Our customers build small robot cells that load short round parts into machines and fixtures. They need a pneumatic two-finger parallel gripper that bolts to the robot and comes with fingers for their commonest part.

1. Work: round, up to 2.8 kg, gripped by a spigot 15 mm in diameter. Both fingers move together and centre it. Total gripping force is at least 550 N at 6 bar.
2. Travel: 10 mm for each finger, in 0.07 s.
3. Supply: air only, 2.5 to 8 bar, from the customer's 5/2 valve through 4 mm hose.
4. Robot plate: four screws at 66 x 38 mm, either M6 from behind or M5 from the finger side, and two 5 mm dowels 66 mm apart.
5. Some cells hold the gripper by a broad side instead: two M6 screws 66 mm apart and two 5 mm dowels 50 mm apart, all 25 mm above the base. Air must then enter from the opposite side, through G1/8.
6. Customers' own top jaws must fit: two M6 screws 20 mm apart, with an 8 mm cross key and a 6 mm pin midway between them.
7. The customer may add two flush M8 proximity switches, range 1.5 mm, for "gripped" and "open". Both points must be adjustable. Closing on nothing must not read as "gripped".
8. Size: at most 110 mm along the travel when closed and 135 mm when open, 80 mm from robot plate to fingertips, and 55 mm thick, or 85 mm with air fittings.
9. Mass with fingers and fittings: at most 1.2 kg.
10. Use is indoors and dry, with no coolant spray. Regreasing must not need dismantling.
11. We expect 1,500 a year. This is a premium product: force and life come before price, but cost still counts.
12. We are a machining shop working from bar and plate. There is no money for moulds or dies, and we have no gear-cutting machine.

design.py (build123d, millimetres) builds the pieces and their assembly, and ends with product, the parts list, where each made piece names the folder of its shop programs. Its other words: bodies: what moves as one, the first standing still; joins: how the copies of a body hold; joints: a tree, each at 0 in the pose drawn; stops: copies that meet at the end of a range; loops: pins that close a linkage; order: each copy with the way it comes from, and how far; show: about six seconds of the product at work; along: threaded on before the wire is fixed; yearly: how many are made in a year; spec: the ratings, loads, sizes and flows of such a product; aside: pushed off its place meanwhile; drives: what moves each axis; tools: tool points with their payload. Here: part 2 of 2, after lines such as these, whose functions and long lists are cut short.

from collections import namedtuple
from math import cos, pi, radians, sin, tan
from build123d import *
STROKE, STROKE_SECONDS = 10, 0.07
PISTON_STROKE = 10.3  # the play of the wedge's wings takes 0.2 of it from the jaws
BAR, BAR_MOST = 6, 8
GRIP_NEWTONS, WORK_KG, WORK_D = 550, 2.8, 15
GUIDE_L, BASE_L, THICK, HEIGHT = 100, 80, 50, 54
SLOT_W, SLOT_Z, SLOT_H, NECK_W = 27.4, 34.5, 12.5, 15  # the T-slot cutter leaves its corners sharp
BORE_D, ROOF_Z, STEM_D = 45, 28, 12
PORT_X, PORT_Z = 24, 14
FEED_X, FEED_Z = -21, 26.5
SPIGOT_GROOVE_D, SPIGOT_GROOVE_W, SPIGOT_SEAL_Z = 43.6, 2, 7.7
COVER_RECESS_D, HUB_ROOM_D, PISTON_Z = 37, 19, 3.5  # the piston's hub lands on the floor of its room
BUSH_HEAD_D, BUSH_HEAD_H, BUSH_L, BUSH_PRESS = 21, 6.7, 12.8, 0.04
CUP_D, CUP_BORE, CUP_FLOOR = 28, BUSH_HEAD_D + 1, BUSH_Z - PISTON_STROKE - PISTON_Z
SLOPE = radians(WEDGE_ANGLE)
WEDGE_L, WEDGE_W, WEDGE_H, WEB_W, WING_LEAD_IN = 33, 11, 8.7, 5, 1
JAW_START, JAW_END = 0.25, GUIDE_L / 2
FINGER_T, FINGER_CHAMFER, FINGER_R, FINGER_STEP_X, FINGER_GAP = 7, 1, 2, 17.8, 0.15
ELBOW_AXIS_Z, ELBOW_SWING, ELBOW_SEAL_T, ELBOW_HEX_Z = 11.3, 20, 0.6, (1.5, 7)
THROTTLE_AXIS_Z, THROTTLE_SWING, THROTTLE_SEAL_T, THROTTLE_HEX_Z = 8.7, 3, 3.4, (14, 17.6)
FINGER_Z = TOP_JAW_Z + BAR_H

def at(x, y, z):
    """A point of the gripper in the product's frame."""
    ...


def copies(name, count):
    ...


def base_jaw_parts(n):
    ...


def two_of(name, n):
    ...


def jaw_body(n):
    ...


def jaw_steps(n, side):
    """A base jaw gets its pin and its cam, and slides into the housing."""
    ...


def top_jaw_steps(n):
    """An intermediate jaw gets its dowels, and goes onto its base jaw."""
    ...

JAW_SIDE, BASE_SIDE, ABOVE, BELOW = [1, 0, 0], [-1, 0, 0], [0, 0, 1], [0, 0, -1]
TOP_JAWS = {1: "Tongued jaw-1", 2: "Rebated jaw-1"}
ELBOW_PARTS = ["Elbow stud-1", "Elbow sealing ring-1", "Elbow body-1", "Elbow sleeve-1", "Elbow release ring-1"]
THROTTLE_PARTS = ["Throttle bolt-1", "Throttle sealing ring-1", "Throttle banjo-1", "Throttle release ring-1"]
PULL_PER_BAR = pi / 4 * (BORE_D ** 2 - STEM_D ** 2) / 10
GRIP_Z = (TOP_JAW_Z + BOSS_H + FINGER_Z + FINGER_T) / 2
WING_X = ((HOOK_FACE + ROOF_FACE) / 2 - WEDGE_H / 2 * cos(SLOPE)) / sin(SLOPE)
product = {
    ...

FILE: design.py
    "bodies": {
        "housing": ["Housing-1"],
        "piston": ["Piston-1", "Piston seal-1", "Seat seal-1", "Piston screw-1", "Wedge hook-1"],
        "left jaw": jaw_body(1),
        "right jaw": jaw_body(2),
    },
    # All screws go in with threadlocker, the setting screws with a locking patch that lets them turn, the plugs with sealant
    "joins": [["Name plate-1", "Housing-1", "glue"], ["Type plate-1", "Housing-1", "glue"], ["Stem bush-1", "Housing-1", "press"],
              *[[f"Centring pin-{n}", f"Base jaw-{n}", "press"] for n in (1, 2)],
              *[[dowel, TOP_JAWS[n], "press"] for n in (1, 2) for dowel in two_of("Finger dowel", n)]],
    # Wings, soles and stem run in NLGI 2 lithium grease with MoS2 (DIN 51825 KPF2K), renewed through the purge hole every 1.5 million cycles.
    # The rated grip needs its friction of about 0.1: oil alone won't do.
    "joints": [
        {"name": "piston", "type": "slide", "on": "housing", "moves": "piston", "at": at(0, 0, ROOF_Z), "axis": JAW_SIDE, "range": [0, PISTON_STROKE]},
        *[{"name": jaw, "type": "slide", "on": "housing", "moves": jaw, "at": at(side * JAW_END / 2, 0, SLOT_Z + SLOT_H / 2),
           "axis": [0, side, 0], "range": [0, PISTON_STROKE]} for jaw, side in (("left jaw", -1), ("right jaw", 1))],
    ],
    "stops": [
        {"joint": "piston", "at": 0, "between": ["Piston-1", "Base cover-1"]},
        {"joint": "piston", "at": PISTON_STROKE, "between": ["Piston-1", "Stem bush-1"]},
    ],
    "loops": [{"between": [jaw, "piston"], "type": "slot", "at": at(side * WING_X, 0, SLOT_Z + WEDGE_H / 2), "axis": ABOVE,
               "along": [-sin(SLOPE), side * cos(SLOPE), 0]} for jaw, side in (("left jaw", -1), ("right jaw", 1))],
    # The only supply is air, 2.5 to 8 bar, from a 5/2 valve outside: the throttle's port opens, the elbow's closes. No electric part is fitted.
    # The ratings are the piston's pull at 6 and 8 bar. Without air the grip is lost.
    "drives": [{"joint": "piston", "by": ["Housing-1", "Piston-1"], "rated": round(BAR * PULL_PER_BAR), "peak": round(BAR_MOST * PULL_PER_BAR),
                "speed": round(PISTON_STROKE / STROKE_SECONDS), "brake": False}],
    # Both fingers share the work's weight; it is stated on one
    "tools": [{"on": "Finger-1", "at": at(0, 0, GRIP_Z), "payload_kg": WORK_KG}],
    "order": [
        {"put": ["Housing-1"]},
        {"put": copies("Port plug", 2) + copies("Small plug", 2), "from": BELOW, "travel": 12},
        {"group": "bush", "steps": [
            {"put": ["Stem bush-1"]},
            {"put": ["Stem seal-1"], "from": BASE_SIDE, "travel": 10},
            {"put": ["Bush seal-1"], "from": JAW_SIDE, "travel": 10}]},
        {"put": ["@bush"], "from": BASE_SIDE, "travel": 40},
        *jaw_steps(1, -1),
        *jaw_steps(2, 1),
        # One arm fits the wedge with one straight push. The jaws are left lying 14.6 +- 0.4 out; the stem enters the bush, the wings drop
        # through the mouths onto the hooks, and draw both jaws in as in a closing stroke. The jaws are set fully aside for this step
        {"put": ["Wedge hook-1"], "from": JAW_SIDE, "travel": 45, "aside": {
            copy: [0, side * (WEDGE_L / 2 + 1), 0] for n, side in ((1, -1), (2, 1)) for copy in base_jaw_parts(n)}},
        {"group": "piston", "steps": [{"put": ["Piston-1"]}, {"put": ["Piston seal-1", "Seat seal-1"], "from": JAW_SIDE, "travel": 10}]},
        {"put": ["@piston"], "from": BASE_SIDE, "travel": 25},
        {"put": ["Piston screw-1"], "from": BASE_SIDE, "travel": 30},
        {"group": "cover", "steps": [{"put": ["Base cover-1"]}, {"put": ["Cover seal-1"], "from": JAW_SIDE, "travel": 10}]},
        {"put": ["Riser seal-1"], "from": BASE_SIDE, "travel": 10},
        {"put": ["@cover"], "from": BASE_SIDE, "travel": 15},
        {"put": copies("Cover screw", 4), "from": BASE_SIDE, "travel": 18},
        {"put": ["Top plate-1"], "from": JAW_SIDE, "travel": 10},
        {"put": copies("Plate screw", 4), "from": JAW_SIDE, "travel": 12},
        *top_jaw_steps(1),
        *top_jaw_steps(2),
        {"put": ["Finger-1"], "from": JAW_SIDE, "travel": 30},
        {"put": ["Finger-2"], "from": JAW_SIDE, "travel": 30},
        {"put": copies("Finger screw", 4), "from": JAW_SIDE, "travel": 50},
        {"put": ELBOW_PARTS, "from": ABOVE, "travel": 10},
        {"put": THROTTLE_PARTS, "from": ABOVE, "travel": 25},
        {"put": ["Name plate-1"], "from": ABOVE, "travel": 30},
        {"put": ["Type plate-1"], "from": BELOW, "travel": 5},
    ],
    "show": [
        {"move": {"piston": PISTON_STROKE}, "seconds": 1.5},
        {"move": {"piston": 0}, "seconds": 1.5},
        {"move": {"piston": PISTON_STROKE}, "seconds": 0.75},
        {"move": {"piston": 0}, "seconds": 0.75},
        {"move": {"piston": PISTON_STROKE}, "seconds": 0.75},
        {"move": {"piston": 0}, "seconds": 0.75},
    ],
    "spec": {
        "grams": 1030,
        "size": [FINGER_Z + FINGER_T, GUIDE_L, None],
        "mates": [["Housing-1", "G1/8"], ["Housing-1", "M5"], ["Housing-1", "M6"], ["Base jaw-1", "M6"]],
        # The gripping force is the sum of both jaws; it is stated on one
        "work": [{"drive": "piston", "by": "fluid", "out": "right jaw", "travel": STROKE, "newtons": GRIP_NEWTONS, "rated": round(BAR * PULL_PER_BAR)}],
        "loads": [
            {"on": "Finger-1", "newtons": GRIP_NEWTONS / 2, "way": [0, -1, 0], "at": at(-WORK_D / 2, 0, GRIP_Z)},
            {"on": "Finger-2", "newtons": GRIP_NEWTONS / 2, "way": [0, 1, 0], "at": at(WORK_D / 2, 0, GRIP_Z)},
            {"in": "Housing-1", "bar": BAR_MOST}],
        "flows": [
            {"of": "air", "bar": BAR, "in": at(PORT_X + 10, THICK / 2 + THROTTLE_AXIS_Z, PORT_Z), "out": at((CUP_D + COVER_RECESS_D) / 4, 0, SPIGOT_SEAL_Z)},
            {"of": "air", "bar": BAR, "in": at(-PORT_X, THICK / 2 + ELBOW_AXIS_Z, PORT_Z), "out": at(-(BUSH_HEAD_D + BORE_D) / 4, 0, FEED_Z)}],
    },
}
